**Background**

Owners of private pools want the floor, walls and waterline cleaned without standing at a pole and hose. We need a corded, tracked robotic pool cleaner that one person can lower in, start from the poolside and lift out again. It sells in the middle of the market, so cost matters but must not shorten its life. We plan 40,000 a year.

**Goals**

- Clean pools up to 12 m by 6 m. In a two-hour cycle, brush an area at least three times that of the floor.
- Climb vertical walls to the waterline.
- Draw about 15 m³ of water an hour and hold back dirt down to 100 microns.
- Hold 0.5 kg of wet leaves. The owner empties it with wet hands and no tools.
- Pass over drain covers that stand 6 mm above the floor.

**Constraints**

- No larger than 420 mm wide, 410 mm long and 230 mm high, and no heavier than 6.5 kg without its cable.
- The poolside supply is given: at most 29 V and 150 W, through 18 m of two-core floating cable, 9 mm thick. Commands travel on the same two wires.
- Everything electrical in the water is sealed to IP68.
- It works in chlorinated water and is left in the sun.
- It is lifted by hand while part full of water, with a pull of 100 N. Owners will also haul it up by the cable, with 120 N.
- Worn running parts can be replaced with a screwdriver.
- The maker is a plastics moulder that buys in its motors and assembles by hand. It has no line for gluing or for welding plastic, so every joint must do without.

## Design

**What the brief comes down to**

- Sweeping 3 × 72 m² in 7,200 s with a brush 226 mm long needs 216 / (7,200 × 0.226) = 0.13 m/s. Turns and walls cost time, so I aim for 0.2 m/s or more.
- On a wall, the only thing pressing the machine on is water. Its weight in water must stay well below that force.
- I allow 0.4 N m at the brush, which is about 9 N at the blade tips.

**Decisions**

1. **The hull floods; only the motor unit is dry.** A sealed hull would displace over 8 litres below its rim. That is 80 N of lift against 56 N of weight, so it would need more than 2 kg of ballast and a watertight lid. Instead, a sealed box across the rear holds the motors and board. Two flap valves in the hull floor drain it when it is lifted.

2. **One pump cleans and grips.** Water enters underneath, crosses the filters and leaves upward through a honeycomb. At 15 m³/h the grille's open area of about 2,300 mm² gives 1.8 m/s, and so 4.2 kg/s × 1.8 = 7.5 N toward the surface.

3. **Foam trims the weight.** Six closed-cell floats displace 0.73 litre and lift 6.8 N. I estimate that 2.3 N of weight is left, which needs a friction coefficient of 0.3. Without floats it would be about 9 N, more than the jet's whole force. They sit in the rear half, by the heavy motor unit, so that the machine sinks level.

4. **Two drive motors; the brush borrows from a track.** The pump takes 80 W and each drive 24 W, 128 W in all. A third 24 W motor for the brush would make 152 W, over the limit, and would add another shaft to seal. So a 12-tooth pinion on the brush runs inside the left front wheel's 32 teeth. The brush turns at 106 rpm and its tips move at 0.50 m/s, over twice track speed, throwing dirt back toward the nozzle on forward runs. The price is an uneven load on the tracks, which the gyroscope must correct.

5. **Gearing of 83 to 1.** Two planetary stages of 5 to 1 and a 13 to 43 gear inside the rear wheel bring 3,300 rpm down to 40 rpm, or 0.22 m/s at the track's bending line.
   - Torque is 0.04 × 83 × 0.7 = 2.3 N m. The left side needs 0.4 × 32/12 = 1.07 N m for the brush and about 0.1 N m to climb.
   - One stage would give only about 0.5 N m. Three would give 0.044 m/s and sweep 72 m² in two hours.
   - The current limit allows 5 N m. With the brush jammed, its acetal pinion then carries 5 / 0.032 = 156 N on a tooth: 156 / (7.5 × 2 × 0.245) = 42 MPa, below acetal's yield of about 60 MPa. The controller backs off after 0.3 s.

6. **Tracks without tensioners.** Each is an endless TPU loop, 37 mm wide with 45 treads, moulded slightly short so that it keeps itself taut. Two rows of inner teeth straddle a flange on each wheel, which keeps the track on. A raised idler lifts the upper run.

7. **Wet bearings that can be renewed.** The wheels run on HDPE sleeves keyed to moulded stub axles, each held by one screw. Ball bearings here would each need seals. The sleeves wear, and are cheap to change. The drive pinions and the brush turn in HDPE bushes that slide into the hull's sides. A key stops each from turning, and its pinion or journal holds it in. Pressed-in bushes would need a workshop, and nylon would swell tight in its bore.

8. **Shaft seals.** Each of the three shafts that leave the dry unit passes two greased 8 × 22 × 4 lip seals. The cover presses on a 3 mm cord in a groove 2.3 mm deep, a squeeze of 23 percent, under 14 screws.

9. **Heat goes to the water.** A zinc plate carries each drive motor's heat into the barrel. An aluminium sheet spreads the pump motor's heat over the wet cover.

10. **Two nested baskets under a lid.** The inner mesh is 150 micron, so leaves and sand do not blind the 60-micron outer one. A button frees the lid, sprung plungers raise it, and one handle lifts both baskets. A rubber flap shuts the inlet on the dirt when the pump stops. A single fine basket would clog sooner; a bag is unpleasant to empty.

11. **Handle and cable.** The handle bar is part of the deck. If only the rear two of the deck's eight screws worked, a 100 N lift would load each with about 54 N. The cable is clamped between two ribbed saddles. A haul presses their ears up against bosses of the deck, so the screws are not pulled. Below the clamp the cable ends in a sealed plug, so it can be replaced.

**Making**

- At 40,000 a year nearly every piece is injection moulded: ASA for the sunlit shell, PP for baskets, nozzle and duct, glass-filled PP for the motor unit and propeller, acetal for planets, pinions, wheels and latch, and HDPE for sleeves and bushes.
- The brush core has one section throughout, so it is extruded and sawn.
- Ring gears and second carriers are sintered. The small suns, the second in one piece with the first carrier, are metal injection moulded.
- Output shafts are turned from stainless 316 and ground at the seals.
- Gates stay off the running faces of gears and wheels.
- Bought: motors, bearings, seals, screws, washers, pins, socket, and cable with plug.

**Assembly**

1. Screw the board and the socket into the box. Build each drive on its end cap, slide it into its barrel and plug it into the board.
2. Hang the pump motor under the cover, press in its seals, plug it in, close the box and test it for leaks. Fit propeller and duct.
3. Fit nozzle and flaps to the hull, then the motor unit and two floats.
4. Place the brush, slide in the four bushes, and push in the brush's pinion and journal from the sides.
5. Fit drive pinions, wheels and caps; run on the tracks. Stand the sprung plungers in the hull.
6. Dress the deck with floats, hand cup, cable, lid and button. Put in the baskets, plug in the cable and screw down the deck.
7. Clip on trim and side covers; lock the grille.

For service, the side covers pull off to reach tracks and wheels. The trim lifts off to reach the deck screws.

**Check against the brief**

- Size: met; 375 × 368 × 205 mm, over side covers, brush and grille lock, against 420 × 410 × 230 mm.
- Mass: met; 5.75 kg against 6.5 kg.
- Area: to be tested; 0.22 × 0.226 × 7,200 = 358 m² without turns, against 216 m², leaves 40 percent of the time for turns and walls.
- Walls: to be tested. Grip depends on the jet, so a full filter weakens it.
- Flow: to be tested. The propeller's pitch speed is about twice what 15 m³/h needs.
- 100 microns: to be tested. The 60-micron mesh holds such dirt. The 10 × 3 mm air vent opens through the lid's top, so that any water it draws in still crosses the mesh; in the lid's rib it would let a little past unfiltered. Test that it takes no air at the waterline.
- 0.5 kg of leaves: room for about 2 litres; flow when full is to be tested.
- Emptying without tools: met; button, lid, handle and inner basket all work by hand. Wet hands are still to be tried.
- Drain covers: to be tested where one lies under a track. It lifts the inside of the lower run to 5 + 6 = 11 mm. The side covers' lower edge is therefore 12 mm up; if it followed the wheels, at 6.9 mm, the run would press on it. Otherwise met on new treads: the lowest fixed edge, on the hull beside the wheels, is 8.7 mm up. With the 2.5 mm treads worn off, 8.7 − 2.5 = 6.2 mm leaves too little for wheel play, sleeve wear and tolerances, so how far the treads may wear must be worked out before release. The nozzle's rubber skirt is 5 mm high, so that at its last 2 mm of grip it is still 12 + 2 − 5 = 9 mm up, or 6.5 mm on worn treads; one of 8 mm would reach down to 6 mm and touch the cover.
- Supply: to be tested; 128 W for the motors leaves 22 W for the board and the loss in 18 m of cable. Starts and jams come on top: at their limit of 2.1 A the two drives take up to 2 × 2.1 × 24 = 101 W, which makes 181 W with the pump. So the controller ramps the pump up, stops it if it jams, and otherwise slows the tracks, not the jet that grips the wall, to keep the total under 150 W. Beside the running pump that leaves the two drives 150 − 80 − 22 = 48 W together.
- Commands on the same two wires: to be tested over the full cable; the supply keys its voltage, and the board answers with load pulses.
- IP68: to be tested, with a leak test on every unit.
- Handle and cable pulls: to be tested on mouldings.
- Chlorine and sun: to be tested.
- Screwdriver service: met for tracks, wheels, sleeves, outer pinions, brush and bushes; for the shaft seals, and the motors, planets and ball bearings behind them, only by changing the whole motor unit. The seals are pressed in and need a workshop, so the unit is sold with its seals as a tested spare. Four screws hold it in the hull, once deck and drive pinions are off. The buyer has yet to be asked whether that will do.
- No glue or welding: met; all is screwed, snapped, pressed, slid or moulded together.
- Cost: not costed.
- Life: not shown; motors, seals and gears need an endurance run.
- Known weak spot: with no tensioner, a track that stretches in service must be replaced. I estimate that peak pull leaves 3 mm in hand before a tooth jumps, also to be tested. That counts on the 5 mm of stretch as fitted; if creep takes over 3 mm of it, a tooth can jump, and the idler needs a tensioner.

**Open points**

- Needed before release: the tests and sums named above, a costing, and the buyer's answer on the motor unit.

design.py (build123d, millimetres) builds the pieces and their assembly, and ends with product, the parts list, where each made piece names the folder of its shop programs. Its other words: bodies: what moves as one, the first standing still; joins: how the copies of a body hold; joints: a tree, each at 0 in the pose drawn; flexible: thin and springy; stops: copies that meet at the end of a range; couples: gears, screws, belts and cables; followers: pushed along until they touch; rolls: how it runs on the floor; springs: their two ends; cables: drawn only; order: each copy with the way it comes from, and how far; show: about six seconds of the product at work; along: threaded on before the wire is fixed; limbs: a latch, tab or flap that bends as part of its piece; yearly: how many are made in a year; spec: the ratings, loads, sizes and flows of such a product; drives: what moves each axis; tools: tool points with their payload. Part 1 of 3:

FILE: design.py
"""Corded, tracked pool cleaner. z is up, +y is forward, +x is the robot's right."""
import functools
import math

from build123d import *


def sin(angle):
    return math.sin(math.radians(angle))


def cos(angle):
    return math.cos(math.radians(angle))


def tan(angle):
    return math.tan(math.radians(angle))


def polar(radius, angle, centre=(0, 0)):
    return centre[0] + radius * cos(angle), centre[1] + radius * sin(angle)


# ---------------------------------------------------------------- sizes
# An outline is (half width, rear, front, corner radius, radius of the bowed ends or 0).
WALL, HULL_WALL, DRAFT = 2.5, 2.8, 1
CORNER_R, HULL_CORNER_R, TIGHT_R, ROOT_R = 1.2, 1.4, 0.8, 0.6  # inside corners between walls, those with little room, and the roots of ribs
GATE_SINK = 0.6  # room for the scar of a gate in a face that runs or seats
SHUT_OFF = 3  # lean of the faces on which the halves of a mould meet
SIDES = (1, -1)
PILOT = {2.9: 2.4, 3.5: 2.9, 4.2: 3.5}  # mouths of the holes for thread-forming screws

# Running gear; places are (y, z)
WHEELBASE, AXLE_Z = 252, 56.5
REAR_AXLE, FRONT_AXLE, IDLER_AXLE = (-WHEELBASE / 2, AXLE_Z), (WHEELBASE / 2, AXLE_Z), (-81, 116)
TRACK_IN, TRACK_OUT, TRACK_BAND, TREAD_H = 148, 185, 2.5, 2.5
TREADS, TREAD_BASE, TREAD_TOP, TREAD_IN = 45, 8, 6, 149
TREAD_ANGLE = 173  # where one tread stands on the rear wheel
LUG_H, LUG_ROOT, LUG_TIP, LUG_HALF = 3, 4.4, 3, 13  # two rows of teeth inside the track
GUIDE_X, GUIDE_T, GUIDE_PLAY = (TRACK_IN + TRACK_OUT) / 2, 2.2, 0.4  # the wheels' flange that runs between those rows
TRACK_STRETCH = 1.2  # the track is so much too short at each end wheel, which pulls it taut with 13 N
WHEEL_R, WHEEL_TEETH, IDLER_TEETH = AXLE_Z - TREAD_H - TRACK_BAND, 35, 13
CORD = 1  # the track bends about a line this far inside its band
IDLER_R = (WHEEL_R + CORD) * IDLER_TEETH / WHEEL_TEETH - CORD
WHEEL_IN, WHEEL_WEB, WHEEL_HUB, WHEEL_OUT = 147, 156, 174, 178
STUB_D, STUB_FLAT, STUB_END, STUB_RELIEF = 11, 4.5, 174.3, 12
STUB_TURNS = {REAR_AXLE: 45, FRONT_AXLE: 324, IDLER_AXLE: 90}  # the way that each stub's flat faces
SLEEVE_D, SLEEVE_L, WHEEL_PLAY, WHEEL_CAP_D, WHEEL_CAP_H = 14.6, 18, 0.3, 21, 6.5
FINAL_M, FINAL_PINION, FINAL_RING, GEAR_FACE = 2, 13, 43, 8
DRIVE_ANGLE, GEAR_X = 45, WHEEL_WEB - GEAR_FACE - 0.5
DRIVE_AXIS = polar(FINAL_M * (FINAL_RING - FINAL_PINION) / 2, DRIVE_ANGLE, REAR_AXLE)
DRIVE_BUSH, BRUSH_BUSH = (16, 18, 12, 24), (12, 14, 15, 20)  # bore, outside, length, flange
BUSH_FLANGE, BUSH_PLAY, BUSH_KEY, JOURNAL_PLAY = 1, 0.12, (3, 1), 0.3  # the key's width and height; HDPE does not swell in water, so the bushes still slide out

# Brush
BRUSH_M, BRUSH_PINION, BRUSH_RING, BRUSH_ANGLE = 2, 12, 32, -38
BRUSH_AXIS = polar(BRUSH_M * (BRUSH_RING - BRUSH_PINION) / 2, BRUSH_ANGLE, FRONT_AXLE)
BRUSH_R, BRUSH_HALF, CORE_R, CORE_BORE_R, CORE_KEY = 45, 113, 27, 21, 3
BLADE_ROWS, BLADE_PITCH, BLADE_SLIT, BLADE_T = 14, 26, 5, 1.6
FOOT_W, FOOT_H, FOOT_R = 5, 2.2, 23.2  # T foot of a blade strip
DISC_R, DISC_W, BRUSH_SQUARE = 33, 8, 8
DISC_VENTS, DISC_VENT_R, DISC_VENT_D = 6, 13, 7.5

# Hull; the rim and all that stands on it fall toward the front
RIM_Z, TILT = 140, 6.3
RIM_EDGE, LIP_H, FLANGE_TOP = (175, -173, 174, 48, 1000), 5.2, -2.8
FLANGE_INSET = 3.6  # the deck's flange stays clear of the corner of the hull's lip
COVE = [((137.5, -164.5, 149, 30, 1000), -20), ((141.5, -167, 156, 32, 1000), -10.5), ((153, -171.5, 171, 38, 1000), -LIP_H - 0.7)]
TUB, TUB_Z, FLOOR_Z = (139, -166, 150, 30, 1000), 135, 23
STERN_CENTRE, STERN_RADII = (-122, 96), (43.8, 96 - FLOOR_Z)
HOOD_R = BRUSH_R + 4
POD_R, POD_OUT, POD_NOSE, POD_NOSE_R = 47.5, 146, (-108, 108.5), 9
POD_FACE = Plane((106, -156, 93), x_dir=(-tan(2), 1, 0), z_dir=(1, tan(2), tan(13)))
CHEEK_X = 124
HAND_HALF, HAND_FLOOR, HAND_R, HAND_LIP = 62, 119, 20, 4.4
HAND_STEP, HAND_STEP_LEAN = -164, 4  # the front of that lip, ahead of which the hand cup sits
INLET = (56.5, 31, 57, 6, 0)
NOZZLE_FOOT, NOZZLE_TOP, SKIRT_H, SKIRT_T, SKIRT_GRIP = 12, 49.5, 5, 2, 0.6
COLLAR_TOP, NOZZLE_SEAL, NOZZLE_SQUEEZE = 46.5, 5, 1.5  # a square foam ring lies on the hull's collar, round the nozzle
INLET_SCREWS = [(s * 68, 44) for s in SIDES]
DRAINS, DRAIN, DRAIN_STUDS = [(s * 97, -22) for s in SIDES], (11, -20, 20, 4, 0), (-14, 14)
DRAIN_SLOT, DRAIN_BAR = 11, 3.5
STUD_D, DRAIN_HINGE = 3, 17  # rubber studs of the flaps
DECK_SCREWS = [(s * x, y) for s in SIDES for x, y in ((147, -140), (155, -25), (155, 70), (85, 150))]
DECK_BOSS_H = 7.5
END_CLIPS, SIDE_CLIPS = [(110, 147), (100, -156.5)], [(158, y) for y in (-105, 20, 105)]  # trim clips of the right side
CLIP_W, CLIP_T, BARB, CLIP_RAMP, BRIDGE_H = 7, 1.6, 0.6, 0.4, 0.7

# Deck, trim and lid
BAND = [(RIM_EDGE, 0.2), ((162.5, -163.5, 162, 39, 1050), 14), ((147, -151, 145, 28, 1100), 25.4)]
DECK_EDGE, DECK_H, LEDGE_H, GAP = (145.4, -149.4, 143.4, 26.4, 1100), 25.2, 21, 0.4
CROWN = [-22, 0, 16, 24.5, 28.5, 30.5, 31, 30, 28, 25, 21, 16, 9, 0, -11]  # rise of the top along its middle, at even steps
CROWN_FULLNESS = [5.6, 5.6, 5.8, 6, 5.6, 4.8, 4, 3.6, 3.5, 3.5, 3.5, 3.5, 3.5, 3.5, 3.5]
BAR_HALF, HAND_WELL, BAR_VENTS = 69, (HAND_HALF, -155, -113, 14, 0), [(x, -158) for x in (-35, 0, 35)]
TRIM_NOTCHES, BEZEL_W, BEZEL_DEPTH = (53, 135), 1.5, 0.8
CUP_SCREWS = [(s * 72, -132) for s in SIDES]
SEAM, SEAM_BOW, SEAM_LEAN, SEAM_GAP = (-23, 199), 600, 20, 1.1
PUMP_Y = -65
GRILLE_PANEL, GRILLE_FLOOR, GRILLE_D, CELL, CELL_WEB = (55, -100, -30, 10, 0), 194.5, 62, 10.6, 1.3
LOCK_AT, LOCK_D = (43.5, PUMP_Y), 18
LOCK_STEM, LOCK_FLATS, LOCK_BARBS, LOCK_SEAT, LOCK_SLIT = 7, 6.3, 7.9, 6, 3.2
PANEL_HOOKS, PANEL_TOE, PANEL_NOTCH_Y = [PUMP_Y + s * 18 for s in SIDES], 1.5, -44
CABLE_WELL, CABLE_WELL_X, CABLE_FLOOR, CABLE_EXIT, CABLE_D = (22, -118, -88, 14, 0), -106, 192, (-98, -103), 9
SADDLE_Z, SADDLE_L, SADDLE_SPAN, SADDLE_FLANGE, SADDLE_EAR, SADDLE_EAR_T = 179, 16, 22, 3, 17, 3.5
SADDLE_BEND, SADDLE_RIBS, SADDLE_BITE = 30, (-13, -8, -3), 0.8
SADDLE_SCREWS = [(CABLE_EXIT[0] + s * SADDLE_EAR, CABLE_EXIT[1]) for s in SIDES]
PIVOT, PIVOT_D, PIVOT_HUB, LID_OPEN = (-75, 158.5), 5, 9.6, 95
PIVOT_PIN, LID_STOP = (100.2, 160.2), 24  # the pin slides in, and is shut in between a rib of the deck and the trim
ARM_X, ARM_R, LEG_T = (106, 128), (56.5, 65), 6.5
SLOT_REAR, SLOT_RIB_Z = -28.2, 170.5  # the slots in which the arms swing
LID_RIB, LID_BOX, LID_BOX_Z, LID_BOX_TILT = (130.3, -12.4, 118.8, 10, (41, 13)), (93, 8, 98, 4, 0), 172, 13  # the rib follows the outer filter's rim
LID_GASKET_W, LID_GASKET_H, LID_SQUEEZE, LID_RIB_W, LID_RIB_LIFT = 4.3, 5.4, 1.4, 6.2, 1.8
LID_SCREWS, LID_SEAT_Z = [(s * 60, 56) for s in SIDES], 168
LID_VENT, LID_VENT_X = (5, -7.5, -4.5, 1.2, 0), 8  # outline of the air slot through the lid's top, too wide for a water film to shut; it lies beside the panel's middle gusset
LID_BOX_SLOTS, LID_BOX_SLOT_W = (-45, -15, 15, 45), 5  # the box floods and drains through its rear wall
BUTTON_HALF, BUTTON_Z, BUTTON_BACK, BUTTON_TRAVEL = 24, (129, 143.5), 146.9, 4
BUTTON_SPRINGS, BUTTON_SEAT, BUTTON_GUIDE = [(s * 13, 136.5) for s in SIDES], 152.5, 163
TONGUE_HALF, TONGUE_T, HOOK_HALF, HOOK_Y, HOOK_BARB = 16.5, 3, 11, 133.5, 2
HOOK_CATCH = BUTTON_Z[0] - 0.2  # just under the tongue when the lid is pressed home
PLUNGERS, PLUNGER_D, PLUNGER_Z, PLUNGER_TRAVEL, PLUNGER_SEAT = [(s * 37, 132) for s in SIDES], 12, (130, 148.5), 5, 122
BUTTON_SPRING, PLUNGER_SPRING = (6.5, 0.6), (7, 0.6)  # outside and wire
FLOAT_PEGS, FLOAT_SIZE, FLOAT_TOP, FLOAT_KEY = [(s * 66, -58) for s in SIDES], (50, 56, 62), 186, 5
LOW_FLOAT_PEGS, LOW_FLOAT_Z = [(s * 107, -49) for s in SIDES], 30
STERN_FLOAT, STERN_FLOAT_TOP, STERN_FLOAT_TURN = (60, 21, 48), 178, 4.5  # it lies along the deck's bowed rear wall
STERN_FLOAT_EYE, STERN_FLOAT_END, STERN_FLOAT_STEP = 7.2, 6.8, 10  # its eye, and from there to its inner end and to the step that clears the cup's ear

# Side covers
COVER_OUT, COVER_EDGE, COVER_FOOT, COVER_R, COVER_APEX, COVER_APEX_R = 187.5, 181.5, 12, 47, (-85, 127), 6  # the foot clears a track that a drain cover lifts to 11
COVER_CLIPS, COVER_CLIP_W = [(-40, 100, 1), (55, 96, 1), (-50, 42, -1), (50, 42, -1)], 12  # y, z, way of the barb
COVER_BARB, COVER_RAMP = 1, 0.6

# Filters: (floor z, top z, half width, rear and front at the floor, the same at the top, corner radius, cut rear corners)
OUTER_BASKET = (33, 165, (114, -3, 80), (132, -12, 124), 12, (42, 13))
INNER_BASKET = (45, 165, (104, 6.5, 73), (120, -1, 112), 10, None)
BASKET_WALL, BASKET_H, MESH_T = 2, 20.8, 0.3
BEAD_W, BEAD_H = 1.3, 1.9  # the top of the outer basket's rim, which presses into the lid's gasket
SHELF, SHELF_Z, SHELF_DRAFT = (83, 16, 65.5, 5, 0), 54, 8  # raised inlet of the outer basket, which stands up through the floor of the inner one
FLAP_HALF, FLAP_STUDS, FLAP_STUD_Y, FLAP_T = 63, (-45, 0, 45), 23, 1.5
HANDLE_HALF, HANDLE_Y, HANDLE_W, HANDLE_TOP = 74, 40, 13, 152
HANDLE_FEET, HANDLE_PLUG, HANDLE_FOOT = [(s * (HANDLE_HALF - 2), HANDLE_Y) for s in SIDES], 10, 40
HANDLE_SLOT = 0.6  # the left socket is so much longer each way, for the shrinkage of basket and handle
MULLION, WALLS = 6, ("front", "rear", "side")

# Motor unit
BOX, BOX_Z, BOX_WALL, BOX_SPRUE = (66, -134, -32, 10, 0), (32, 110), 3.5, (0, -110)
BOX_FLANGE, BOX_FLANGE_T, BOX_COVER_T = (79, -147, -19, 14, 0), 4.5, 3
BOX_SIDE_X, BOX_PAD = 73.5, 2.5  # the screws over the barrels stand on pads, and so stay short of them
BOX_SCREWS = [(x, y) for x in (-54, -18, 18, 54) for y in (-141.5, -24.5)] + [(s * BOX_SIDE_X, y) for s in SIDES for y in (-74, -40)]
BARREL_SCREWS = [(s * BOX_SIDE_X, DRIVE_AXIS[0]) for s in SIDES]
BOX_FEET, BOX_FOOT_D, BOX_FOOT_TOP, BOX_SEAT = [(s * 72, y) for s in SIDES for y in (-52, -105)], 9, 45, 29.5
GASKET_CORD, GASKET_INSET, GROOVE_W, GROOVE_H, GROOVE_R = 3, -0.7, 3.8, 2.3, 0.4
MODULE, SUN_TEETH, PLANET_TEETH, RING_TEETH, PLANET_W, PLANET_PIN = 0.7, 12, 18, 48, 7, 4
ORBIT, STAGE_RATIO, THIRDS = MODULE * (SUN_TEETH + PLANET_TEETH) / 2, 1 + RING_TEETH / SUN_TEETH, (0, 120, 240)
PLANET_GATE = (3.8, 0)
SINTER_PRESS, PLASTIC_PRESS = 0.03, 0.09  # interference of steel in sintered and in moulded holes
RING_D, RING_L, KEY_W, KEY_H, CARRIER_D, FLOAT = 42, 20, 4, 1.2, 31, 0.3
WAVE_WASHER, WAVE_T, WAVE_H = (35, 41.6), 0.5, 2  # for a 6004 bearing
MOTOR_X, PLATE_T, FIRST_DISC, SECOND_DISC, RETAINER_T, POD_END = 76.5, 5, 3, 4.5, 1.5, 106
RING_END = MOTOR_X + PLATE_T + RING_L
FIRST_X = MOTOR_X + PLATE_T + FLOAT
SECOND_X = FIRST_X + PLANET_W + FIRST_DISC + 2 * FLOAT
OUTPUT_X = SECOND_X + PLANET_W + FLOAT
MOTOR_D, MOTOR_L, MOTOR_SHAFT, MOTOR_BOSS, MOTOR_SCREWS = 35.8, 50, 3.175, (13, 4.5), [(s * 12.5, 0) for s in SIDES]  # face of a 540 or 545 can motor
BARREL_R, CAP_R, CAP_T, CAP_SCREW_R, O_RING = 24.2, 26, 3.5, 29.5, (44, 2)
CAP_SCREWS = [polar(CAP_SCREW_R, 45 + 90 * k) for k in range(4)]
SHAFT_D, SHAFT_FLAT, SHAFT_END, DRIVE_FLATS, DRIVE_FLATS_X, CENTRE_HOLE = 8, 3, 134, 5, 124, 1.2
SEAT_D, SEAT_W, BEARING_X = 22, 7, POD_END + 0.5  # 608 bearing
SEAL_W, SEAL_X, SEAL_LEAD, PUMP_SEAL_Z = 4, POD_END + 9, 0.8, 113.5  # two 8 x 22 x 4 lip seals on each shaft, in a 22 H8 seat
PUMP_D, PUMP_L, PUMP_FACE, PUMP_SCREWS = 52, 68, 108, [polar(31, 45 + 90 * k) for k in range(4)]
SPREADER_T, PUMP_PILOT = BOX_Z[1] - PUMP_FACE, 27
PROP_Z, PROP_H, PROP_D, PROP_HUB, PROP_PITCH, PROP_SWEEP, PROP_BLADES = 138, 22, 59, 15, 62, 95, 3
DUCT_FOOT, DUCT_MOUTH, DUCT_SCREW_R = 122, 136, 44
SOCKET_AT, SOCKET_SEAT, SOCKET_Y, SOCKET_L = (-8, 84), BOX[1] + 0.7, -148.5, 25
PLUG_D, PLUG_X, PLUG_TAIL = 20, 7, 55
BOARD, BOARD_Z, BOARD_T, BOARD_NOTCH = (59, -126, -42, 4, 0), 43, 1.6, (29, -94)
BOARD_SCREWS = [(s * 53, y) for s in SIDES for y in (-48, -120)]
BOARD_PLUGS = {"supply": (-12, -120), "pump": (12, -120), "right": (44, -52), "left": (-44, -52)}


# ---------------------------------------------------------------- forms that many pieces share
def rim_z(y, h=0):
    return RIM_Z + h - y * tan(TILT)


def rim(h=0):
    """The plane h above the rim."""
    return Plane((0, 0, RIM_Z + h), x_dir=(1, 0, 0), z_dir=(0, sin(TILT), cos(TILT)))


def over_rim(p):
    return p.Z - rim_z(p.Y)


def above(h):
    return rim(h) * Solid.make_box(600, 600, 200, Plane((-300, -300, 0)))


def under_rim(h):
    return rim(h) * Solid.make_box(600, 600, 200, Plane((-300, -300, -200)))


def plan(shape, inset=0):
    """An outline as a wire."""
    half, rear, front, r, bow = shape[0] - inset, shape[1] + inset, shape[2] - inset, max(shape[3] - inset, 0.5), shape[4] and shape[4] - inset
    turn = math.degrees(math.asin((half - r) / (bow - r))) if bow else 0
    sag = (bow - r) * (1 - cos(turn)) if bow else 0
    edges = []
    for s, end in ((1, front), (-1, rear)):
        y = end - s * (r + sag)
        corner = lambda side, angle: (s * side * (half - r + r * cos(angle)), y + s * r * sin(angle))
        edges.append(Edge.make_three_point_arc(corner(1, 0), corner(1, 45), corner(1, 90 - turn)))
        edges.append(Edge.make_three_point_arc(corner(1, 90 - turn), (0, end), corner(-1, 90 - turn)) if bow else Edge.make_line(corner(1, 90), corner(-1, 90)))
        edges.append(Edge.make_three_point_arc(corner(-1, 90 - turn), corner(-1, 45), corner(-1, 0)))
        edges.append(Edge.make_line(corner(-1, 0), (-s * half, (rear if s > 0 else front) + s * (r + sag))))
    return Wire(edges)


def ruled(*wires):
    return Solid.make_loft(wires, ruled=True)


def prism(shape, z0, z1, inset=0, draft=DRAFT):
    """An outline raised from z0 to z1; it narrows toward z1 by the draft."""
    return ruled(Pos(0, 0, z0) * plan(shape, inset), Pos(0, 0, z1) * plan(shape, inset + abs(z1 - z0) * tan(draft)))


def leaning(shape, h0, h1, inset=0, draft=DRAFT):
    """The same between two planes that fall with the rim."""
    return ruled(rim(h0) * plan(shape, inset), rim(h1) * plan(shape, inset + abs(h1 - h0) * tan(draft)))


def block(x, y, z, draft=0):
    """A block over three ranges; it narrows from z[0] to z[1] by the draft."""
    (x0, x1), (y0, y1), e = sorted(x), sorted(y), abs(z[1] - z[0]) * tan(draft)
    if not draft:
        return Solid.make_box(x1 - x0, y1 - y0, abs(z[1] - z[0]), Plane((x0, y0, min(z))))
    return ruled(*(Wire.make_polygon([(x0 + k, y0 + k, h), (x1 - k, y0 + k, h), (x1 - k, y1 - k, h), (x0 + k, y1 - k, h)]) for k, h in ((0, z[0]), (e, z[1]))))


def about(middle, size):
    return middle - size / 2, middle + size / 2


def peg(at, d, z0, z1, draft=0):
    """A round peg or hole of diameter d at z0; it narrows toward z1 by the draft."""
    base, h = Plane((*at, z0), x_dir=(1, 0, 0), z_dir=(0, 0, math.copysign(1, z1 - z0))), abs(z1 - z0)
    return Solid.make_cone(d / 2, d / 2 - h * tan(draft), h, base) if draft else Solid.make_cylinder(d / 2, h, base)


def oblong(at, d, more, z0, z1, draft=0):
    """The same, drawn out by more each way along x."""
    ends = [peg((at[0] + s * more, at[1]), d, z0, z1, draft) for s in SIDES]
    waist = [(at[1] + s * (d / 2 - abs(z - z0) * tan(draft)), z) for s, z in ((1, z0), (1, z1), (-1, z1), (-1, z0))]
    return across(slice_of(waist, *about(at[0], 2 * more))).fuse(*ends)


def pilot(at, screw, z0, z1):
    """A cored hole for a thread-forming screw that enters at z0."""
    return peg(at, PILOT[screw], z0, z1, 0.6)


def across(solid):
    """A solid drawn in (y, z) and raised along x."""
    return Plane.YZ * solid


def along(solid):
    """A solid drawn in (x, z) and raised along y."""
    return (Plane.XZ * solid).mirror(Plane.XZ)


def slice_of(points, z0, z1, draft=0):
    """A polygon raised from z0 to z1."""
    face = Face(Wire.make_polygon([(*p, z0) for p in points]))
    if not draft:
        return Solid.extrude(face, (0, 0, z1 - z0))
    e, hand = abs(z1 - z0) * tan(draft), math.copysign(1, face.normal_at().Z)
    ways = [(Vector(*b) - Vector(*a)).normalized() for a, b in zip(points, points[1:] + points[:1])]
    inward = [Vector(-w.Y, w.X) * hand for w in ways]
    top = [Vector(*p, z1) + (a + b) * (e / (1 + a.dot(b))) for p, a, b in zip(points, inward[-1:] + inward, inward)]
    return ruled(face.outer_wire(), Wire.make_polygon(top))


def both(*solids):
    """Features of the right side, and their mirror images."""
    return [s for solid in solids for s in (solid, solid.mirror(Plane.YZ))]


def common(a, *others):
    for b in others:
        found = a.intersect(b)
        a = Compound(found.solids())
    return a


def corners(solid, where=lambda p: True, way=1):
    """The sharp inside corners of a solid, or with way -1 its outside corners, whose middle lies where the test says."""
    met, found = {}, []
    for face in solid.faces():
        for edge in face.edges():
            first, other = met.setdefault(edge, (edge, face))
            if other is not face and edge.length > 0.01 and where(middle := first @ 0.5):
                a, b = other.normal_at(middle), face.normal_at(middle)
                if a.dot(b) < cos(40) and way * a.cross(b).dot(first % 0.5) < 0:
                    found.append(first)
    return found


def blunted(room, radius, where=lambda p: True):
    """A solid that is to be cut away, with its edges rounded, so that it leaves no sharp inside corner."""
    return room.solid().fillet(radius, corners(room, where, -1))


def wrap_angles(circles):
    """For a band laid anticlockwise round circles (centre, radius): the angles at which it meets and leaves each."""
    leaves = [math.degrees(math.atan2(b[1] - a[1], b[0] - a[0]) - math.acos((r - q) / math.dist(a, b))) for (a, r), (b, q) in zip(circles, circles[1:] + circles[:1])]
    return [(meet, meet + (leave - meet) % 360) for meet, leave in zip(leaves[-1:] + leaves, leaves)]


def wrap(circles, grow=0, z=0):
    """That band as a wire."""
    arcs = [[(*polar(r + grow, angle, c), z) for angle in (a, (a + b) / 2, b)] for (c, r), (a, b) in zip(circles, wrap_angles(circles))]
    return Wire([e for arc, after in zip(arcs, arcs[1:] + arcs[:1]) for e in (Edge.make_three_point_arc(*arc), Edge.make_line(arc[2], after[0]))])


def gear(module, teeth, inside=False):
    """Involute outline at 20 degrees with a tooth on +x; for an inside gear it is the hole, with a gap on +x."""
    pitch, play = module * teeth / 2, 0.09 * module * (-1 if inside else 1)
    base, tip, root = pitch * cos(20), pitch + module * (1.2 if inside else 0.9), pitch - module * (0.75 if inside else 1.2)
    involute = lambda r: math.sqrt(max(r * r / base / base - 1, 0)) - math.acos(min(base / r, 1))
    half = lambda r: math.degrees((math.pi * module / 2 - play) / 2 / pitch + involute(pitch) - involute(r))
    start, edges = max(base, root), []
    for k in range(teeth):
        at = 360 * k / teeth
        up, down = ([polar(r, at + s * half(r)) for r in (start, (start + tip) / 2, tip)] for s in (-1, 1))
        edges += [Edge.make_three_point_arc(*up), Edge.make_line(up[2], down[2]), Edge.make_three_point_arc(*down[::-1])]
        gap = [down[0], polar(root, at + half(root)), polar(root, at + 360 / teeth - half(root)), polar(start, at + 360 / teeth - half(start))]
        edges += [Edge.make_line(a, b) for a, b in zip(gap, gap[1:]) if math.dist(a, b) > 1e-6]
    return Face(Wire(edges))


def clip(at, root, catch, width=CLIP_W, grip=WALL + 0.1, ramp=0, reach=BARB):
    """A snap tab that hangs from root. Its notch, grip high above catch, faces +x; below it is the barb with its lead-in. With a ramp it can be prised off."""
    x, y = at
    back, barb, lean = x - CLIP_T, x + reach, abs(root - catch) * tan(0.7)
    side = [(back - lean, root), (back, catch), (back + 0.1, catch - 2.4), (x - 0.4, catch - 2.4), (barb, catch - ramp - 0.5), (barb, catch - ramp), (x, catch), (x, catch + grip), (barb, catch + grip), (barb + lean, root)]
    return common(along(slice_of(side, y - width, y + width)), block(about(x, 12), about(y, width + 2 * lean), (root + 1, catch - 3), 0.7))


# ---------------------------------------------------------------- hull
def tub_wall_x(z):
    return TUB[0] - (TUB_Z - z) * tan(DRAFT)


@functools.cache
def tub(t=0):
    """The flooded tub with its flared rim, t inside its outer face."""
    levels = ((FLOOR_Z - 6, 14 + 0.4 * t), (FLOOR_Z + 8, 0), (175, 0))
    walls = ruled(*(Pos(0, 0, z) * plan(TUB, t + bilge + (TUB_Z - z) * tan(DRAFT)) for z, bilge in levels))
    (y, z), (a, b), pole = STERN_CENTRE, STERN_RADII, TUB[1] + TUB[4]
    curve = Plane.YZ * Pos(y, z) * Edge.make_ellipse(a - t, b - t, start_angle=180, end_angle=270)
    points = [(0, y, z - b + t), (0, 200, z - b + t), (0, 200, 200), (0, y - a + t - 12, 200), (0, y - a + t, z)]
    profile = Face(Wire([curve, *(Edge.make_line(p, q) for p, q in zip(points, points[1:]))]))
    upright = Axis((0, pole, 0), (0, 0, 1))
    stern = Solid.revolve(profile.rotate(upright, -20), 40, upright)
    roof = [polar(HOOD_R + t, angle, BRUSH_AXIS) for angle in (92, 130, 172)]
    mouth = [roof[2], (roof[2][0] - 2, 0), (200, 0), (200, roof[0][1] + 2), roof[0]]
    hood = across(Solid.extrude(Face(Wire([Edge.make_three_point_arc(*roof), *(Edge.make_line(p, q) for p, q in zip(mouth, mouth[1:]))])).moved(Pos(0, 0, -160)), (0, 0, 320)))
    if t:
        under = FLANGE_TOP - HULL_WALL + t
        (foot, low), (middle, half_way), (top, _) = COVE
        cove = [rim(low) * plan(foot, 1.1 * t), rim(half_way + 0.6 * t) * plan(middle, 0.85 * t), rim(under) * plan(top, 0.9 * t)]
        lip = leaning(RIM_EDGE, under, 9, 0.85 * t, -2)
    else:
        cove = [rim(h) * plan(shape) for shape, h in COVE]
        lip = ruled(cove[-1], rim(-LIP_H) * plan(RIM_EDGE, 0.5), rim(0) * plan(RIM_EDGE))
    return common(walls, stern).cut(hood, above(1 if t else -2)).fuse(Solid.make_loft(cove), lip)


def hand_notch(grow, y):
    """The U of the hand recess, over a range of y."""
    top = RIM_Z + 40
    sides = [(s * (HAND_HALF + grow - (RIM_Z + 18 - z) * tan(3)), z) for s, z in ((-1, top), (-1, HAND_FLOOR - grow), (1, HAND_FLOOR - grow), (1, top))]
    face = Face(Wire.make_polygon([(*p, y[0]) for p in sides]))
    return along(Solid.extrude(face.fillet_2d(HAND_R + grow, face.vertices().sort_by(Axis.Y)[:2]), (0, 0, y[1] - y[0])))


def behind_step(t=0):
    """All that lies behind the step of the hand recess, and t ahead of it."""
    return across(slice_of([(HAND_STEP + t - (z - HAND_FLOOR) * tan(HAND_STEP_LEAN), z) for z in (100, 200)] + [(-220, 200), (-220, 100)], -120, 120))


def beyond_pod_face(t=0):
    return POD_FACE * Solid.make_box(200, 300, 150, Plane((-100, -150, t)))


def beyond_cheek(t=0):
    """All that lies outside the inner face of a brush support."""
    return along(slice_of([(CHEEK_X + t + (AXLE_Z - z) * tan(0.7), z) for z in (-30, 200)] + [(260, 200), (260, -30)], 60, 260))


def drum(circles, t):
    """A pod, open toward its wheel: t inside the outer face."""
    lean = (POD_OUT - 96) * tan(0.7) * (-1 if t else 1)
    return across(ruled(wrap(circles, lean - t, 96), wrap(circles, -t, POD_OUT)))


def bush_bore(axis, bush):
    """With a keyway toward the front."""
    mouth, end, d = POD_OUT + 1, POD_OUT + BUSH_FLANGE - bush[2] - 0.5, bush[1] + BUSH_PLAY
    keyway = block((0, d / 2 + BUSH_KEY[1] + 0.1), about(0, BUSH_KEY[0] + 0.2), (mouth, end), 0.6)
    return across(Pos(*axis) * peg((0, 0), d, mouth, end, 0.6).fuse(keyway))


@functools.cache
def hull_side_holes():
    """Bores and slots that the right side's slide forms."""
    holes = [bush_bore(axis, bush) for axis, bush in ((DRIVE_AXIS, DRIVE_BUSH), (BRUSH_AXIS, BRUSH_BUSH))]
    holes = [holes[0], holes[1].fuse(across(peg(BRUSH_AXIS, BRUSH_BUSH[0] + 1.4, POD_OUT - 5, CHEEK_X - 1, 0.6)))]
    for axle, end in ((REAR_AXLE, 138), (FRONT_AXLE, CHEEK_X + 2), (IDLER_AXLE, 138)):
        holes.append(across(peg(axle, 5.2, STUB_END + 1, STUB_END - STUB_RELIEF, DRAFT).fuse(pilot(axle, 4.2, STUB_END - STUB_RELIEF, end))))
    for y, z, way in COVER_CLIPS:
        holes.append(across(block(about(y, COVER_CLIP_W + 0.8), (z + way * 0.1, z - way * (CLIP_T + COVER_BARB + 0.7)), (130, 142))))
    return holes


def stub(root, play=0):
    """A stub axle with a flat toward +x, from its end at z = 0 down to its root."""
    flat = slice_of([(STUB_FLAT + play, 0), (STUB_FLAT + play + SLEEVE_L * tan(0.6), -SLEEVE_L - 0.2), (STUB_D, -SLEEVE_L - 0.2), (STUB_D, 0)], -STUB_D, STUB_D)
    return peg((0, 0), STUB_D + 2 * play, 0, root, -0.6).cut(along(flat))


def drain_slots(at):
    """Bars between them keep the flap from being sucked in."""
    slot = (DRAIN[0], -DRAIN_SLOT / 2, DRAIN_SLOT / 2, 2, 0)
    return [Pos(at[0], at[1] + k * (DRAIN_SLOT + DRAIN_BAR)) * prism(slot, FLOOR_Z - 1, FLOOR_Z + HULL_WALL + 1, 0, 0) for k in (-1, 0, 1)]


def collar_bore():
    return prism(INLET, FLOOR_Z - 1, COLLAR_TOP + 1, -0.5, 0.7)


def make_lower_hull():
    pod, support = [(REAR_AXLE, POD_R), (POD_NOSE, POD_NOSE_R)], lambda t: across(peg(FRONT_AXLE, 2 * (POD_R - t), POD_OUT, 110, 0.7 if t else -0.7))
    wall_middle, floor = tub(HULL_WALL / 2), FLOOR_Z + HULL_WALL
    with BuildPart() as hull:
        add(tub())
        # rear axle pods, brush supports and the webs above them
        add(both(common(drum(pod, 0), beyond_pod_face()).cut(common(drum(pod, HULL_WALL), beyond_pod_face(HULL_WALL)))))
        web = across(slice_of([(130, 96), (153, 93), (158, rim_z(158, -9)), (130, rim_z(130, -9))], CHEEK_X - 2, CHEEK_X + HULL_WALL - 0.6))
        add(both(common(support(0).fuse(web), beyond_cheek()).cut(common(support(HULL_WALL), beyond_cheek(HULL_WALL)))))
        fillet(corners(hull.part, lambda p: p.Y < 0), TIGHT_R)
        fillet(corners(hull.part, lambda p: p.Y > 0 and abs(p.X) > CHEEK_X + 1), HULL_CORNER_R)
        fillet(corners(hull.part, lambda p: p.Y > 0 and abs(p.X) < CHEEK_X + 0.3), TIGHT_R)
        # stub axles with their thrust ribs and webs, and the bosses of the pinions' bushes
        outside = []
        for axle, root in ((REAR_AXLE, 128), (FRONT_AXLE, CHEEK_X + 1.5), (IDLER_AXLE, 134)):
            ribs = [Rot(0, 0, a) * block((3, 11), about(0, 2.6), (root, WHEEL_WEB - 0.3), 0.7) for a in (90, 180, 270)]
            outside += [across(Pos(*axle) * Rot(0, 0, STUB_TURNS[axle]) * solid) for solid in (Pos(0, 0, STUB_END) * stub(root - STUB_END), *ribs)]
        for axle, root, reach, webs in ((REAR_AXLE, 135.5, 32, (0, 90)), (FRONT_AXLE, CHEEK_X + 1.5, POD_R - 1, (54, 144, 234))):
            outside += [across(Pos(*axle) * Rot(0, 0, a) * block((3, reach), about(0, 1.8), (root, POD_OUT - 1), 0.6)) for a in webs]
        outside += [across(peg(DRIVE_AXIS, DRIVE_BUSH[3], POD_OUT, 134, -1)), across(peg(BRUSH_AXIS, BRUSH_BUSH[3] - 0.6, POD_OUT, CHEEK_X + 1.5, -0.6))]
        add(both(*outside))
        fillet(corners(hull.part, lambda p: abs(p.X) > 120 and math.dist((p.Y, p.Z), REAR_AXLE) < POD_R - 3.5), ROOT_R)
        fillet(corners(hull.part, lambda p: abs(p.X) > 120 and math.dist((p.Y, p.Z), IDLER_AXLE) < 13), ROOT_R)
        fillet(corners(hull.part, lambda p: math.dist((p.Y, p.Z), BRUSH_AXIS) < BRUSH_BUSH[3] / 2 + 0.3), CORNER_R)
        # lip round the hand recess
        add(common(hand_notch(WALL + 0.2 + HAND_LIP - 2, (-180, -160)), leaning(RIM_EDGE, -1, -50, 0.1, TILT + 0.7)))
        room = blunted(tub(HULL_WALL), HULL_CORNER_R, lambda p: p.Y > PUMP_Y and over_rim(p) < -15)
        add(blunted(room, CORNER_R, lambda p: abs(over_rim(p) - FLANGE_TOP) < 0.3), mode=Mode.SUBTRACT)
        add(hand_notch(0.2, (-180, -150)).fuse(hand_notch(WALL + 0.2, (-180, -150)).cut(behind_step())), mode=Mode.SUBTRACT)
        # bosses for the deck, rails under the whole stroke of the button, and seats of the plunger springs
        inside = [peg(at, 7, rim_z(at[1], DECK_BOSS_H), rim_z(at[1], -20), -1) for at in DECK_SCREWS]
        inside += both(block(about(TONGUE_HALF - 2, 2.4), (124, BUTTON_GUIDE), (90, BUTTON_Z[0] - 0.1), 0.6))
        for x, y in PLUNGERS:
            inside += [block(about(x, 2.4), about(y, 11), (90, PLUNGER_SEAT), 0.6), block(about(x, 11), about(y, 2.4), (90, PLUNGER_SEAT), 0.6), peg((x, y), 4, 90, PLUNGER_SEAT + 6, 0.6)]
        add(common(Compound([inside[0].fuse(*inside[1:])]), wall_middle.fuse(above(FLANGE_TOP - 1))))
        fillet(corners(hull.part, lambda p: abs(p.X) < PLUNGERS[0][0] + 10 and p.Y > 100), ROOT_R)
        # floor: sockets that line up the motor unit, collar and bosses of the nozzle, ribs under the filter, pegs for the floats
        add([peg(at, 16, floor - 1, BOX_Z[0] - 0.5, 3) for at in BOX_FEET] + [peg(at, 8, floor - 1, OUTER_BASKET[0], 1) for at in INLET_SCREWS])
        add(prism(INLET, floor - 1, COLLAR_TOP, -3.5, 0.7))
        for x, y in LOW_FLOAT_PEGS:
            add([peg((x, y), 6, LOW_FLOAT_Z + FLOAT_SIZE[2] - 0.5, floor - 1, -0.6), block(about(x, 2), (y - 22, y), (floor - 1, LOW_FLOAT_Z), 1), block(about(x, 36), about(y, 2), (floor - 1, LOW_FLOAT_Z + FLOAT_KEY), 0.6)])
        add([block(about(0, 210), about(y, 2), (floor - 1, OUTER_BASKET[0]), 1) for y in (8, 72)])
        fillet(corners(hull.part, lambda p: abs(p.Z - floor) < 0.01 and abs(p.X) < CHEEK_X + 2), TIGHT_R)
        socket = (BOX_FOOT_D / 2 + 0.6, -BOX_FOOT_D / 2 - 0.05, BOX_FOOT_D / 2 + 0.05, BOX_FOOT_D / 2, 0)
        add([peg(at, 9.5, FLOOR_Z - 1, BOX_SEAT - HULL_WALL, 3) for at in BOX_FEET] + [Pos(*at) * prism(socket, BOX_SEAT, BOX_Z[0], 0, -3) for at in BOX_FEET], mode=Mode.SUBTRACT)
        holes = [peg(at, 4.5, FLOOR_Z, BOX_Z[0] + 1) for at in BOX_FEET] + [pilot(at, 3.5, FLOOR_Z - 1, OUTER_BASKET[0] - 1.2) for at in INLET_SCREWS]
        holes += [common(pilot(at, 3.5, rim_z(at[1], DECK_BOSS_H + 0.5), rim_z(at[1], -16)), tub(HULL_WALL - 0.8).fuse(above(0))) for at in DECK_SCREWS]
        holes += [collar_bore(), *(slot for at in DRAINS for slot in drain_slots(at))]
        holes += [pilot(at, 2.9, LOW_FLOAT_Z + FLOAT_SIZE[2] + 1, LOW_FLOAT_Z + FLOAT_SIZE[2] - 24) for at in LOW_FLOAT_PEGS]
        holes += [peg((x - math.copysign(DRAIN_HINGE, x), y + dy), STUD_D, FLOOR_Z - 1, floor + 1) for x, y in DRAINS for dy in DRAIN_STUDS]
        holes += both(*hull_side_holes())
        add(holes, mode=Mode.SUBTRACT)
    return hull.part


# ---------------------------------------------------------------- deck, trim, lid
@functools.cache
def dome(t=0):
    """All that lies under the top of deck and lid, t inside it."""
    half, rear, front = DECK_EDGE[0], DECK_EDGE[1] * cos(TILT), DECK_EDGE[2] * cos(TILT)
    rows = []
    for k, (rise, fullness) in enumerate(zip(CROWN, CROWN_FULLNESS)):
        f, row = 2 * (k - 1) / (len(CROWN) - 3) - 1, []
        for u in (i / 10 * 1.07 for i in range(-10, 11)):
            y = (rear + front) / 2 + f * ((front - rear) / 2 - (u * half) ** 2 / 2 / DECK_EDGE[4])
            row.append((u * (half - 0.45 * t), y - 0.35 * t * f, rim_z(y, DECK_H) + rise * (1 - abs(u) ** fullness) - t))
        rows.append(row)
    return Solid.extrude(Face.make_surface_from_array_of_points(rows, tol=0.05, min_deg=3, max_deg=3), (0, 0, -110))


@functools.cache
def band(t=0):
    """The sloping band round the top, t inside its face."""
    if not t:
        return Solid.make_loft([rim(h) * plan(shape) for shape, h in BAND])
    return Solid.make_loft([rim(h + past) * plan(shape, t * slant + past * run) for (shape, h), (past, run, slant) in zip(BAND, ((-4, 0.6, 1.2), (0, 0, 1.35), (1, 1.4, 1.5)))])


def behind_seam(t=0):
    """All that lies behind the joint between deck and lid, t short of it."""
    return peg((0, SEAM[0] - SEAM_BOW), 2 * (SEAM_BOW - t / cos(SEAM_LEAN) + (SEAM[1] - 100) * tan(SEAM_LEAN)), 100, 220, SEAM_LEAN).rotate(Axis((0, SEAM[0] - SEAM_BOW, 0), (0, 0, 1)), -90)


def basket_sizes(basket, z):
    """Half width, rear and front of a basket at a height."""
    f = (z - basket[0]) / (basket[1] - basket[0])
    return [a + (b - a) * f for a, b in zip(basket[2], basket[3])]


def rounded(half, rear, front, r, cut, inset, z):
    """A basket's outline: a rectangle, with its rear corners cut if cut is given."""
    half, rear, front = half - inset, rear + inset, front - inset
    right = [(half - cut[0] + 0.85 * inset, rear), (half, rear + cut[1] * (1 - 0.85 * inset / cut[0])), (half, front)] if cut else [(half, rear), (half, front)]
    face = Face(Wire.make_polygon([(x, y, z) for x, y in right + [(-x, y) for x, y in right[::-1]]]))
    return face.fillet_2d(r - inset, face.vertices()).outer_wire()


def filter_opening(grow=0):
    half, rear, front = OUTER_BASKET[3]
    return ruled(*(rounded(half + 0.5, rear - 3.5, front - 3.5, *OUTER_BASKET[4:], -grow - (z - 140) * tan(DRAFT), z) for z in (110, 215)))


@functools.cache
def deck_form(t=0):
    """The deck as a solid body with its wells, t inside its outer face."""
    foot = FLANGE_TOP - bool(t)
    sides = leaning(DECK_EDGE, foot, 70, t - (DECK_H - foot) * tan(DRAFT))
    body = common(sides, dome(t)).cut(above(LEDGE_H - t).cut(behind_seam(t)))
    bar = common(band(t), block(about(0, 2 * (BAR_HALF - GAP / 2 - t) + 1), (-190, -135), (140, 200), DRAFT)).cut(above(BAND[2][1] - t - 0.6))
    wells = [leaning(HAND_WELL, -6, 60, 0.3 - t, -1.5), prism(GRILLE_PANEL, GRILLE_FLOOR - t, 210, -t, -2), Pos(CABLE_WELL_X, 0) * prism(CABLE_WELL, CABLE_FLOOR - t, 210, 1.5 - t, -8), filter_opening(t)]
    pad = Pos(CABLE_WELL_X, 0) * prism(CABLE_WELL, CABLE_FLOOR - t, 178, 2 + t, -20)
    form = body.fuse(bar, pad).cut(*wells).solid()
    grip = [edge for edge in form.edges() if all(abs(v.X) < HAND_HALF + 3 and -160 < v.Y < -105 and v.Z > rim_z(v.Y, 12) for v in edge.vertices())]
    return form if t else form.fillet(1.5, grip)


def deck_wall_y(x, z):
    """The outer face of the deck's front wall."""
    return DECK_EDGE[2] * cos(TILT) + (rim_z(DECK_EDGE[2], DECK_H) - z) * tan(DRAFT) - x * x / 2 / DECK_EDGE[4]


def pivot_bore():
    return across(peg(PIVOT, PIVOT_D + 0.15, PIVOT_PIN[0] - 0.2, 150))


def arm_slots():
    return both(block((ARM_X[0] - 0.3, ARM_X[1] + 0.3), (SLOT_REAR, 0), (150, 205), -SHUT_OFF))


def latch_notch():
    return block(about(0, 2 * TONGUE_HALF + 0.4), (138, 180), (BUTTON_Z[0] + TONGUE_T + 0.2, 110), -SHUT_OFF)


def bridges(t=0):
    """Raised parts of the deck's flange, under which the trim's side clips catch; t inside their face."""
    return both(*(block(about(x, CLIP_W + 6 - 2 * t), (y - 4 + t, y + 6 - t), (rim_z(y, BRIDGE_H + 2 - t), rim_z(y, -5)), -DRAFT) for x, y in SIDE_CLIPS))

def make_deck():
    seat = lambda at: rim_z(at[1], DECK_BOSS_H)
    with BuildPart() as deck:
        add(deck_form())
        # flange under the trim, with a cup over each boss of the hull
        add(leaning(RIM_EDGE, FLANGE_TOP, FLANGE_TOP + WALL, FLANGE_INSET, 2).cut(leaning(DECK_EDGE, -9, 9, 1, 0), block(about(0, 2 * BAR_HALF + 2), (-190, -140), (140, 180))))
        fillet(corners(deck.part, lambda p: abs(over_rim(p) - FLANGE_TOP - WALL) < 0.01), CORNER_R)
        add([peg(at, 12.4, seat(at) + WALL, rim_z(at[1], -5), -2).cut(under_rim(FLANGE_TOP + 1)) for at in DECK_SCREWS])
        fillet(corners(deck.part, lambda p: any(math.dist((p.X, p.Y), at) < 7 for at in DECK_SCREWS)), CORNER_R)
        add([bridge.cut(under_rim(FLANGE_TOP + 1)) for bridge in bridges()])
        # shallow step on the wall behind the filter
        add(common(behind_seam(-0.8), along(slice_of([(-52, 175), (52, 175), (42, 192), (-42, 192)], -30, 0))).cut(filter_opening()))
        at_cable = lambda p: math.dist((p.X, p.Y), (CABLE_WELL_X, CABLE_EXIT[1])) < CABLE_WELL[0] + 4
        in_middle = lambda p: abs(p.X) < BAR_HALF + 1 and p.Y < GRILLE_PANEL[2] + 3.5
        room = blunted(deck_form(WALL), CORNER_R, lambda p: abs(over_rim(p) - LEDGE_H + WALL) < 0.1)
        room = blunted(room, CORNER_R, lambda p: over_rim(p) > LEDGE_H + 2 and not at_cable(p) and not in_middle(p))
        room = blunted(room, TIGHT_R, lambda p: in_middle(p) and p.Y > GRILLE_PANEL[1] - 4)
        room = blunted(room, TIGHT_R, lambda p: in_middle(p) and p.Y > DECK_EDGE[1] + 10 and over_rim(p) > DECK_H)
        add([room, *bridges(2)], mode=Mode.SUBTRACT)
        # under the top: hinge ears with their ribs, lid stops, a rib behind each arm's slot, plunger sleeves, bosses for hand cup and cable saddles, pegs for the floats
        under = both(*(block(about(x, 3.4), about(PIVOT[0], 14), (205, PIVOT[1] - 8), 0.6) for x in (ARM_X[0] - 2.4, ARM_X[1] + 2.4)), block((95, ARM_X[0] - 2), about(PIVOT[0], 2.6), (205, PIVOT[1] - 6), 0.6))
        under += both(block((ARM_X[0] - 3, ARM_X[1] + 3), about(PIVOT[0] + LID_STOP, 2.6), (205, PIVOT[1] + (LID_STOP + 0.9) * tan(LID_OPEN - 90) + LEG_T / 2 / cos(LID_OPEN - 90)), 0.6))
        under += both(block((ARM_X[0] - 4.5, ARM_X[1] + 4.5), (SLOT_REAR - 4, SLOT_REAR), (205, SLOT_RIB_Z), 0.6))
        under += [peg(at, 7, cup_seat(at[1]), 205, -0.6) for at in CUP_SCREWS] + [peg(at, 7, SADDLE_Z, 205, -0.6) for at in SADDLE_SCREWS]
        under += [peg(at, PLUNGER_D + 4.4, PLUNGER_Z[0] + 2 + PLUNGER_TRAVEL, 150, -1) for at in PLUNGERS]
        for x, y in FLOAT_PEGS:
            under += [peg((x, y), 6, FLOAT_TOP - FLOAT_SIZE[2] + 0.5, 205, -0.6), block(about(x, 2.2), about(y, 44), (205, FLOAT_TOP), 0.6), block(about(x, 36), about(y, 2.2), (205, FLOAT_TOP - FLOAT_KEY), 0.6)]
        add(common(Compound([under[0].fuse(*under[1:])]), deck_form(WALL / 2).fuse(block(about(0, 240), (-140, 140), (100, 146)), *both(block((67, 80), (-140, -120), (140, 160))))))
        fillet(corners(deck.part, lambda p: 90 < abs(p.X) < ARM_X[1] + 7 and PIVOT[0] - 8 < p.Y < PIVOT[0] + LID_STOP + 3 and p.Z > PIVOT[1] + 8), CORNER_R)
        # the filter opening's skirt is short; slots for the hinge arms, the hook and the latch
        skirt = common(filter_opening(WALL + 0.4), under_rim(LEDGE_H - 9))
        add([skirt, *arm_slots(), latch_notch(), block(about(0, 2 * BUTTON_HALF + 3), (143.3, 180), (110, 126))], mode=Mode.SUBTRACT)
        holes = [block(about(0, 32), (HOOK_Y - 4, HOOK_Y + 6), (140, 155)), peg((0, PUMP_Y), GRILLE_D + 1, 185, 200), peg(CABLE_EXIT, PLUG_D + 1, CABLE_FLOOR - 8, CABLE_FLOOR + 1)]
        holes += [peg(at, 2.5, 160, 195) for at in BAR_VENTS] + [common(pilot(at, 3.5, SADDLE_Z - 1, 205), deck_form(WALL - 0.3)) for at in SADDLE_SCREWS]
        holes += [block(about(LOCK_AT[0], LOCK_FLATS + 0.2), about(LOCK_AT[1], LOCK_BARBS + 0.6), (185, 200))]
        holes += [block((0.1 - GRILLE_PANEL[0], CLIP_T + PANEL_TOE + 0.8 - GRILLE_PANEL[0]), about(y, CLIP_W + 0.8), (185, 200)) for y in PANEL_HOOKS]
        holes += [peg(at, PLUNGER_D + 0.7, 130, 155, 0.6) for at in PLUNGERS]
        holes += [peg(at, 7.6, seat(at), rim_z(at[1], -6), -2) for at in DECK_SCREWS] + [peg(at, 3.8, seat(at) - 1, seat(at) + 3) for at in DECK_SCREWS]
        holes += [pilot(at, 3.5, rim_z(at[1], -5), rim_z(at[1], 22)) for at in CUP_SCREWS] + [pilot(at, 2.9, FLOAT_TOP - FLOAT_SIZE[2] - 1, FLOAT_TOP - FLOAT_SIZE[2] + 24) for at in FLOAT_PEGS]
        holes += both(pivot_bore(), *(block((x - CLIP_T - BARB - 0.6, x + 0.1), about(y, CLIP_W + 0.8), (rim_z(y, -4), rim_z(y, 1))) for x, y in END_CLIPS))
        holes += both(*(block(about(x, CLIP_W + 0.8), (y - 0.1, y + CLIP_T + BARB + 0.6), (rim_z(y, 0), rim_z(y, 4))) for x, y in SIDE_CLIPS))
        add(holes, mode=Mode.SUBTRACT)
    return deck.part


def button_outline(grow, y0, y1, draft):
    z0, z1 = BUTTON_Z
    return along(prism((BUTTON_HALF, z0, z1, (z1 - z0) / 2 - 0.3, 0), y0, y1, -grow, draft))


def button_opening(end):
    """The button's hole in the trim, with a sunk border."""
    return button_outline(0.3, 146, end, -0.6).fuse(button_outline(0.3 + BEZEL_W, 147, end, -0.6).cut(band(BEZEL_DEPTH)))


def trim_notches():
    """In the front edge, for the blade that lifts the trim."""
    return both(*(common(block(about(x, 3), (150, 180), (115, 130), DRAFT), under_rim(1.8)) for x in TRIM_NOTCHES))


def make_rim_trim():
    with BuildPart() as trim:
        add(band())
        add([band(WALL), leaning(DECK_EDGE, 15, 30, -GAP - 0.2), block(about(0, 2 * BAR_HALF + GAP), (-190, -135), (140, 200), DRAFT / 2)], mode=Mode.SUBTRACT)
        # ten clips that snap into the deck's flange, and let go to a blade under the edge
        tabs = [clip((x, y), rim_z(y, 24), rim_z(y, FLANGE_TOP) - 0.42, grip=WALL + 0.4, ramp=CLIP_RAMP) for x, y in END_CLIPS]
        tabs += [Pos(x, y) * Rot(0, 0, -90) * clip((0, 0), rim_z(y, 24), rim_z(y, BRIDGE_H) - 0.05, grip=2.1, ramp=CLIP_RAMP) for x, y in SIDE_CLIPS]
        add(both(*(common(tab, band(WALL / 2).fuse(under_rim(-2))) for tab in tabs)))
        add([button_opening(175), *trim_notches()], mode=Mode.SUBTRACT)
    return trim.part


def cup_form(t=0):
    """The hand recess under the handle bar, t outside the face that the fingers touch."""
    y0, y1, top = -190, HAND_WELL[2] * cos(TILT), rim_z(HAND_WELL[2], FLANGE_TOP)
    side = [(y0, top + 30), (y0, HAND_FLOOR - t - 0.9), (y1 - 8 + t, HAND_FLOOR - t + 2), (y1 + 6 + t, top + 30)]
    slab = across(slice_of(side, -80, 80))
    scoop = slab.fillet(24 + t, [slab.edges().filter_by(Axis.X).sort_by_distance((0, y1, HAND_FLOOR))[0]])
    well = leaning((HAND_HALF, -220, *HAND_WELL[2:]), 9, -60, -0.1 - t, 1.5)
    return common(scoop, hand_notch(t, (y0 - 1, y1 + 20)), well)


def cup_seat(y):
    return rim_z(y, FLANGE_TOP - 1)


def make_hand_cup():
    with BuildPart() as cup:
        add(cup_form(WALL))
        add([block((math.copysign(HAND_HALF - 3, x), x + math.copysign(5, x)), about(y, 11), (cup_seat(y), cup_seat(y) - WALL)) for x, y in CUP_SCREWS])
        add([cup_form(), above(FLANGE_TOP - 0.05)], mode=Mode.SUBTRACT)
        add([behind_step(0.2), *(peg(at, 3.8, 140, 160) for at in CUP_SCREWS)], mode=Mode.SUBTRACT)
    return cup.part


def arm_sides(inset=0):
    """The slab in which the right hinge arm lies."""
    return block((ARM_X[0] + inset, ARM_X[1] - inset), (-100, 20), (195, PIVOT[1] - ARM_R[1] - 1), 0.6)


def arm_ring(r, draft=0):
    return across(peg(PIVOT, 2 * r, ARM_X[0] - 2, ARM_X[1] + 2, -draft))


def lid_box_plane(lift=0):
    return Plane((0, 0, LID_BOX_Z + lift), x_dir=(1, 0, 0), z_dir=(0, sin(LID_BOX_TILT), cos(LID_BOX_TILT)))


def lid_box(t=0):
    return ruled(lid_box_plane(t) * plan(LID_BOX, t), lid_box_plane(t + 34) * plan(LID_BOX, t - 5))


def lid_rib_room(inset, lean=0):
    """All that lies inside the middle line of the lid's rib, less the inset; it narrows upward by the lean."""
    return ruled(*(rim(BASKET_H + z) * rounded(*LID_RIB, inset + z * tan(lean), 0) for z in (-4, 50)))


def on_lid_rib(width, lift, draft=0):
    """An upright band along that line, from lift above the outer filter's rim; it widens upward by the draft."""
    return common(lid_rib_room(-width / 2, -draft).cut(lid_rib_room(width / 2, draft)), over_filter(lift))


def lid_vent():
    return Pos(LID_VENT_X, 0) * prism(LID_VENT, 191, 200)


def make_lid():
    (py, pz), (inner, outer), catch = PIVOT, ARM_R, HOOK_CATCH
    with BuildPart() as arm:
        add(common(arm_ring(outer), block((100, 135), (py - LEG_T / 2, 0), (pz - outer - 1, pz))))
        add(arm_ring(inner, 0.6), mode=Mode.SUBTRACT)
        add(across(slice_of([(py + inner - 0.2, pz), (py + outer, pz), (py + outer + 0.6, 200), (py + inner - 0.2, 200)], 100, 135)).cut(arm_ring(inner, 0.6)))
        add([across(peg(PIVOT, PIVOT_HUB, 104, 130, 0.6)), across(block(about(py, LEG_T), (pz - inner - 2, pz), (104, 130), 0.6))])
        add(arm_sides(), mode=Mode.INTERSECT)
        # lattice of crossed ribs on the outside of the arc
        x0, x1, pockets = ARM_X[0] + 2.6, ARM_X[1] - 2.6, []
        xm, stations = (x0 + x1) / 2, [py + outer * sin(a) for a in (-2, 19, 40, 64)]
        for y0, y1 in zip(stations, stations[1:]):
            ym, e = (y0 + y1) / 2, 1.1
            for triangle in ([(x0 + 2 * e, y0 + e), (x1 - 2 * e, y0 + e), (xm, ym - e)], [(x1 - 2 * e, y1 - e), (x0 + 2 * e, y1 - e), (xm, ym + e)], [(x0, y1 - 1.6 * e), (x0, y0 + 1.6 * e), (xm - 1.6 * e, ym)], [(x1, y0 + 1.6 * e), (x1, y1 - 1.6 * e), (xm + 1.6 * e, ym)]):
                pockets.append(slice_of(triangle, pz - outer, pz - 10, 0.55).cut(arm_ring(inner + 2.4)))
        pockets += [block((xm + s * 1.2, x), (py + inner + 2.4, 0), (130, 205), 0.6) for s, x in ((1, x1 + 0.2), (-1, x0 - 0.2))]
        add(pockets, mode=Mode.SUBTRACT)
        add(across(peg(PIVOT, PIVOT_D + 0.3, 100, 135)), mode=Mode.SUBTRACT)
    with BuildPart() as lid:
        add(common(leaning(DECK_EDGE, 15, 70, -0.1), dome()).cut(dome(WALL), behind_seam(-SEAM_GAP)))
        # double rib with a stepped groove for the gasket, lip on which the lid shuts, and two bosses for the panel
        seat = LID_GASKET_H - LID_SQUEEZE
        groove = on_lid_rib(LID_GASKET_W - 0.4, 0).cut(over_filter(seat)).fuse(on_lid_rib(LID_GASKET_W - 1.6, 0, -0.55))
        add(common(on_lid_rib(LID_RIB_W, LID_RIB_LIFT, 0.55), dome(WALL / 2)))
        fillet(corners(lid.part), TIGHT_R)
        add(common(groove, dome(WALL)), mode=Mode.SUBTRACT)
        add(common(leaning(DECK_EDGE, LEDGE_H, 30, 0.9, -DRAFT).cut(leaning(DECK_EDGE, LEDGE_H, 30, 2.3), behind_seam(-SEAM_GAP - 1)), dome(WALL / 2)))
        outside_rib, inside_lip = lid_rib_room(-LID_RIB_W), leaning(DECK_EDGE, LEDGE_H, 30, 1.6, 0)
        fillet(corners(lid.part, lambda p: inside_lip.is_inside(p) and not outside_rib.is_inside(p)), TIGHT_R)
        under = [peg(at, 7, LID_SEAT_Z + 2, 195, -0.6) for at in LID_SCREWS]
        # webs that tie each arm to that rib
        webs = both(*(block(about(x, 2.2), (py + outer - 1, 8), (205, 160), 0.6) for x in (ARM_X[0] + 1.6, sum(ARM_X) / 2, ARM_X[1] - 1.6)))
        under += [common(web, over_filter(LID_RIB_LIFT + 0.5)).cut(lid_rib_room(0.3 - LID_RIB_W / 2)) for web in webs]
        # hook, and the ribs that press the plungers
        tip = HOOK_Y - HOOK_BARB
        hook = [(tip - 0.3, 165), (tip, catch + 4), (HOOK_Y, catch + 4), (HOOK_Y, catch), (tip, catch), (tip, catch - 0.6), (HOOK_Y + 0.8, catch - 5), (HOOK_Y + 1.8, catch - 5), (HOOK_Y + 2.2, 165)]
        under += [common(across(slice_of(hook, -20, 20)), block(about(0, 2 * HOOK_HALF + 0.6), (120, 150), (166, 120), 0.6))]
        under += [block(about(x, 2), about(y, 10), (165, PLUNGER_Z[1]), 0.6) for x, y in PLUNGERS]
        add(common(Compound([under[0].fuse(*under[1:])]), dome(WALL / 2)))
        add(both(common(arm.part, dome(WALL / 2)).cut(common(behind_seam(-SEAM_GAP - 0.3), above(27)))))
        add([pilot(at, 3.5, LID_SEAT_Z, LID_SEAT_Z + 10.5) for at in LID_SCREWS], mode=Mode.SUBTRACT)
        add(lid_vent(), mode=Mode.SUBTRACT)  # lets the air out from under the lid
    return lid.part


def make_lid_gasket():
    """Soft closed-cell foam, pressed into the groove of the lid's rib. The latch holds it on the bead of the outer filter's rim with about 20 N."""
    with BuildPart() as gasket:
        add(on_lid_rib(LID_GASKET_W, -LID_SQUEEZE))
        add(over_filter(LID_GASKET_H - LID_SQUEEZE), mode=Mode.SUBTRACT)
    return gasket.part


def lid_box_slots():
    return [block(about(x, LID_BOX_SLOT_W), about(LID_BOX[1], 10), (LID_BOX_Z + 1, 200), -DRAFT) for x in LID_BOX_SLOTS]
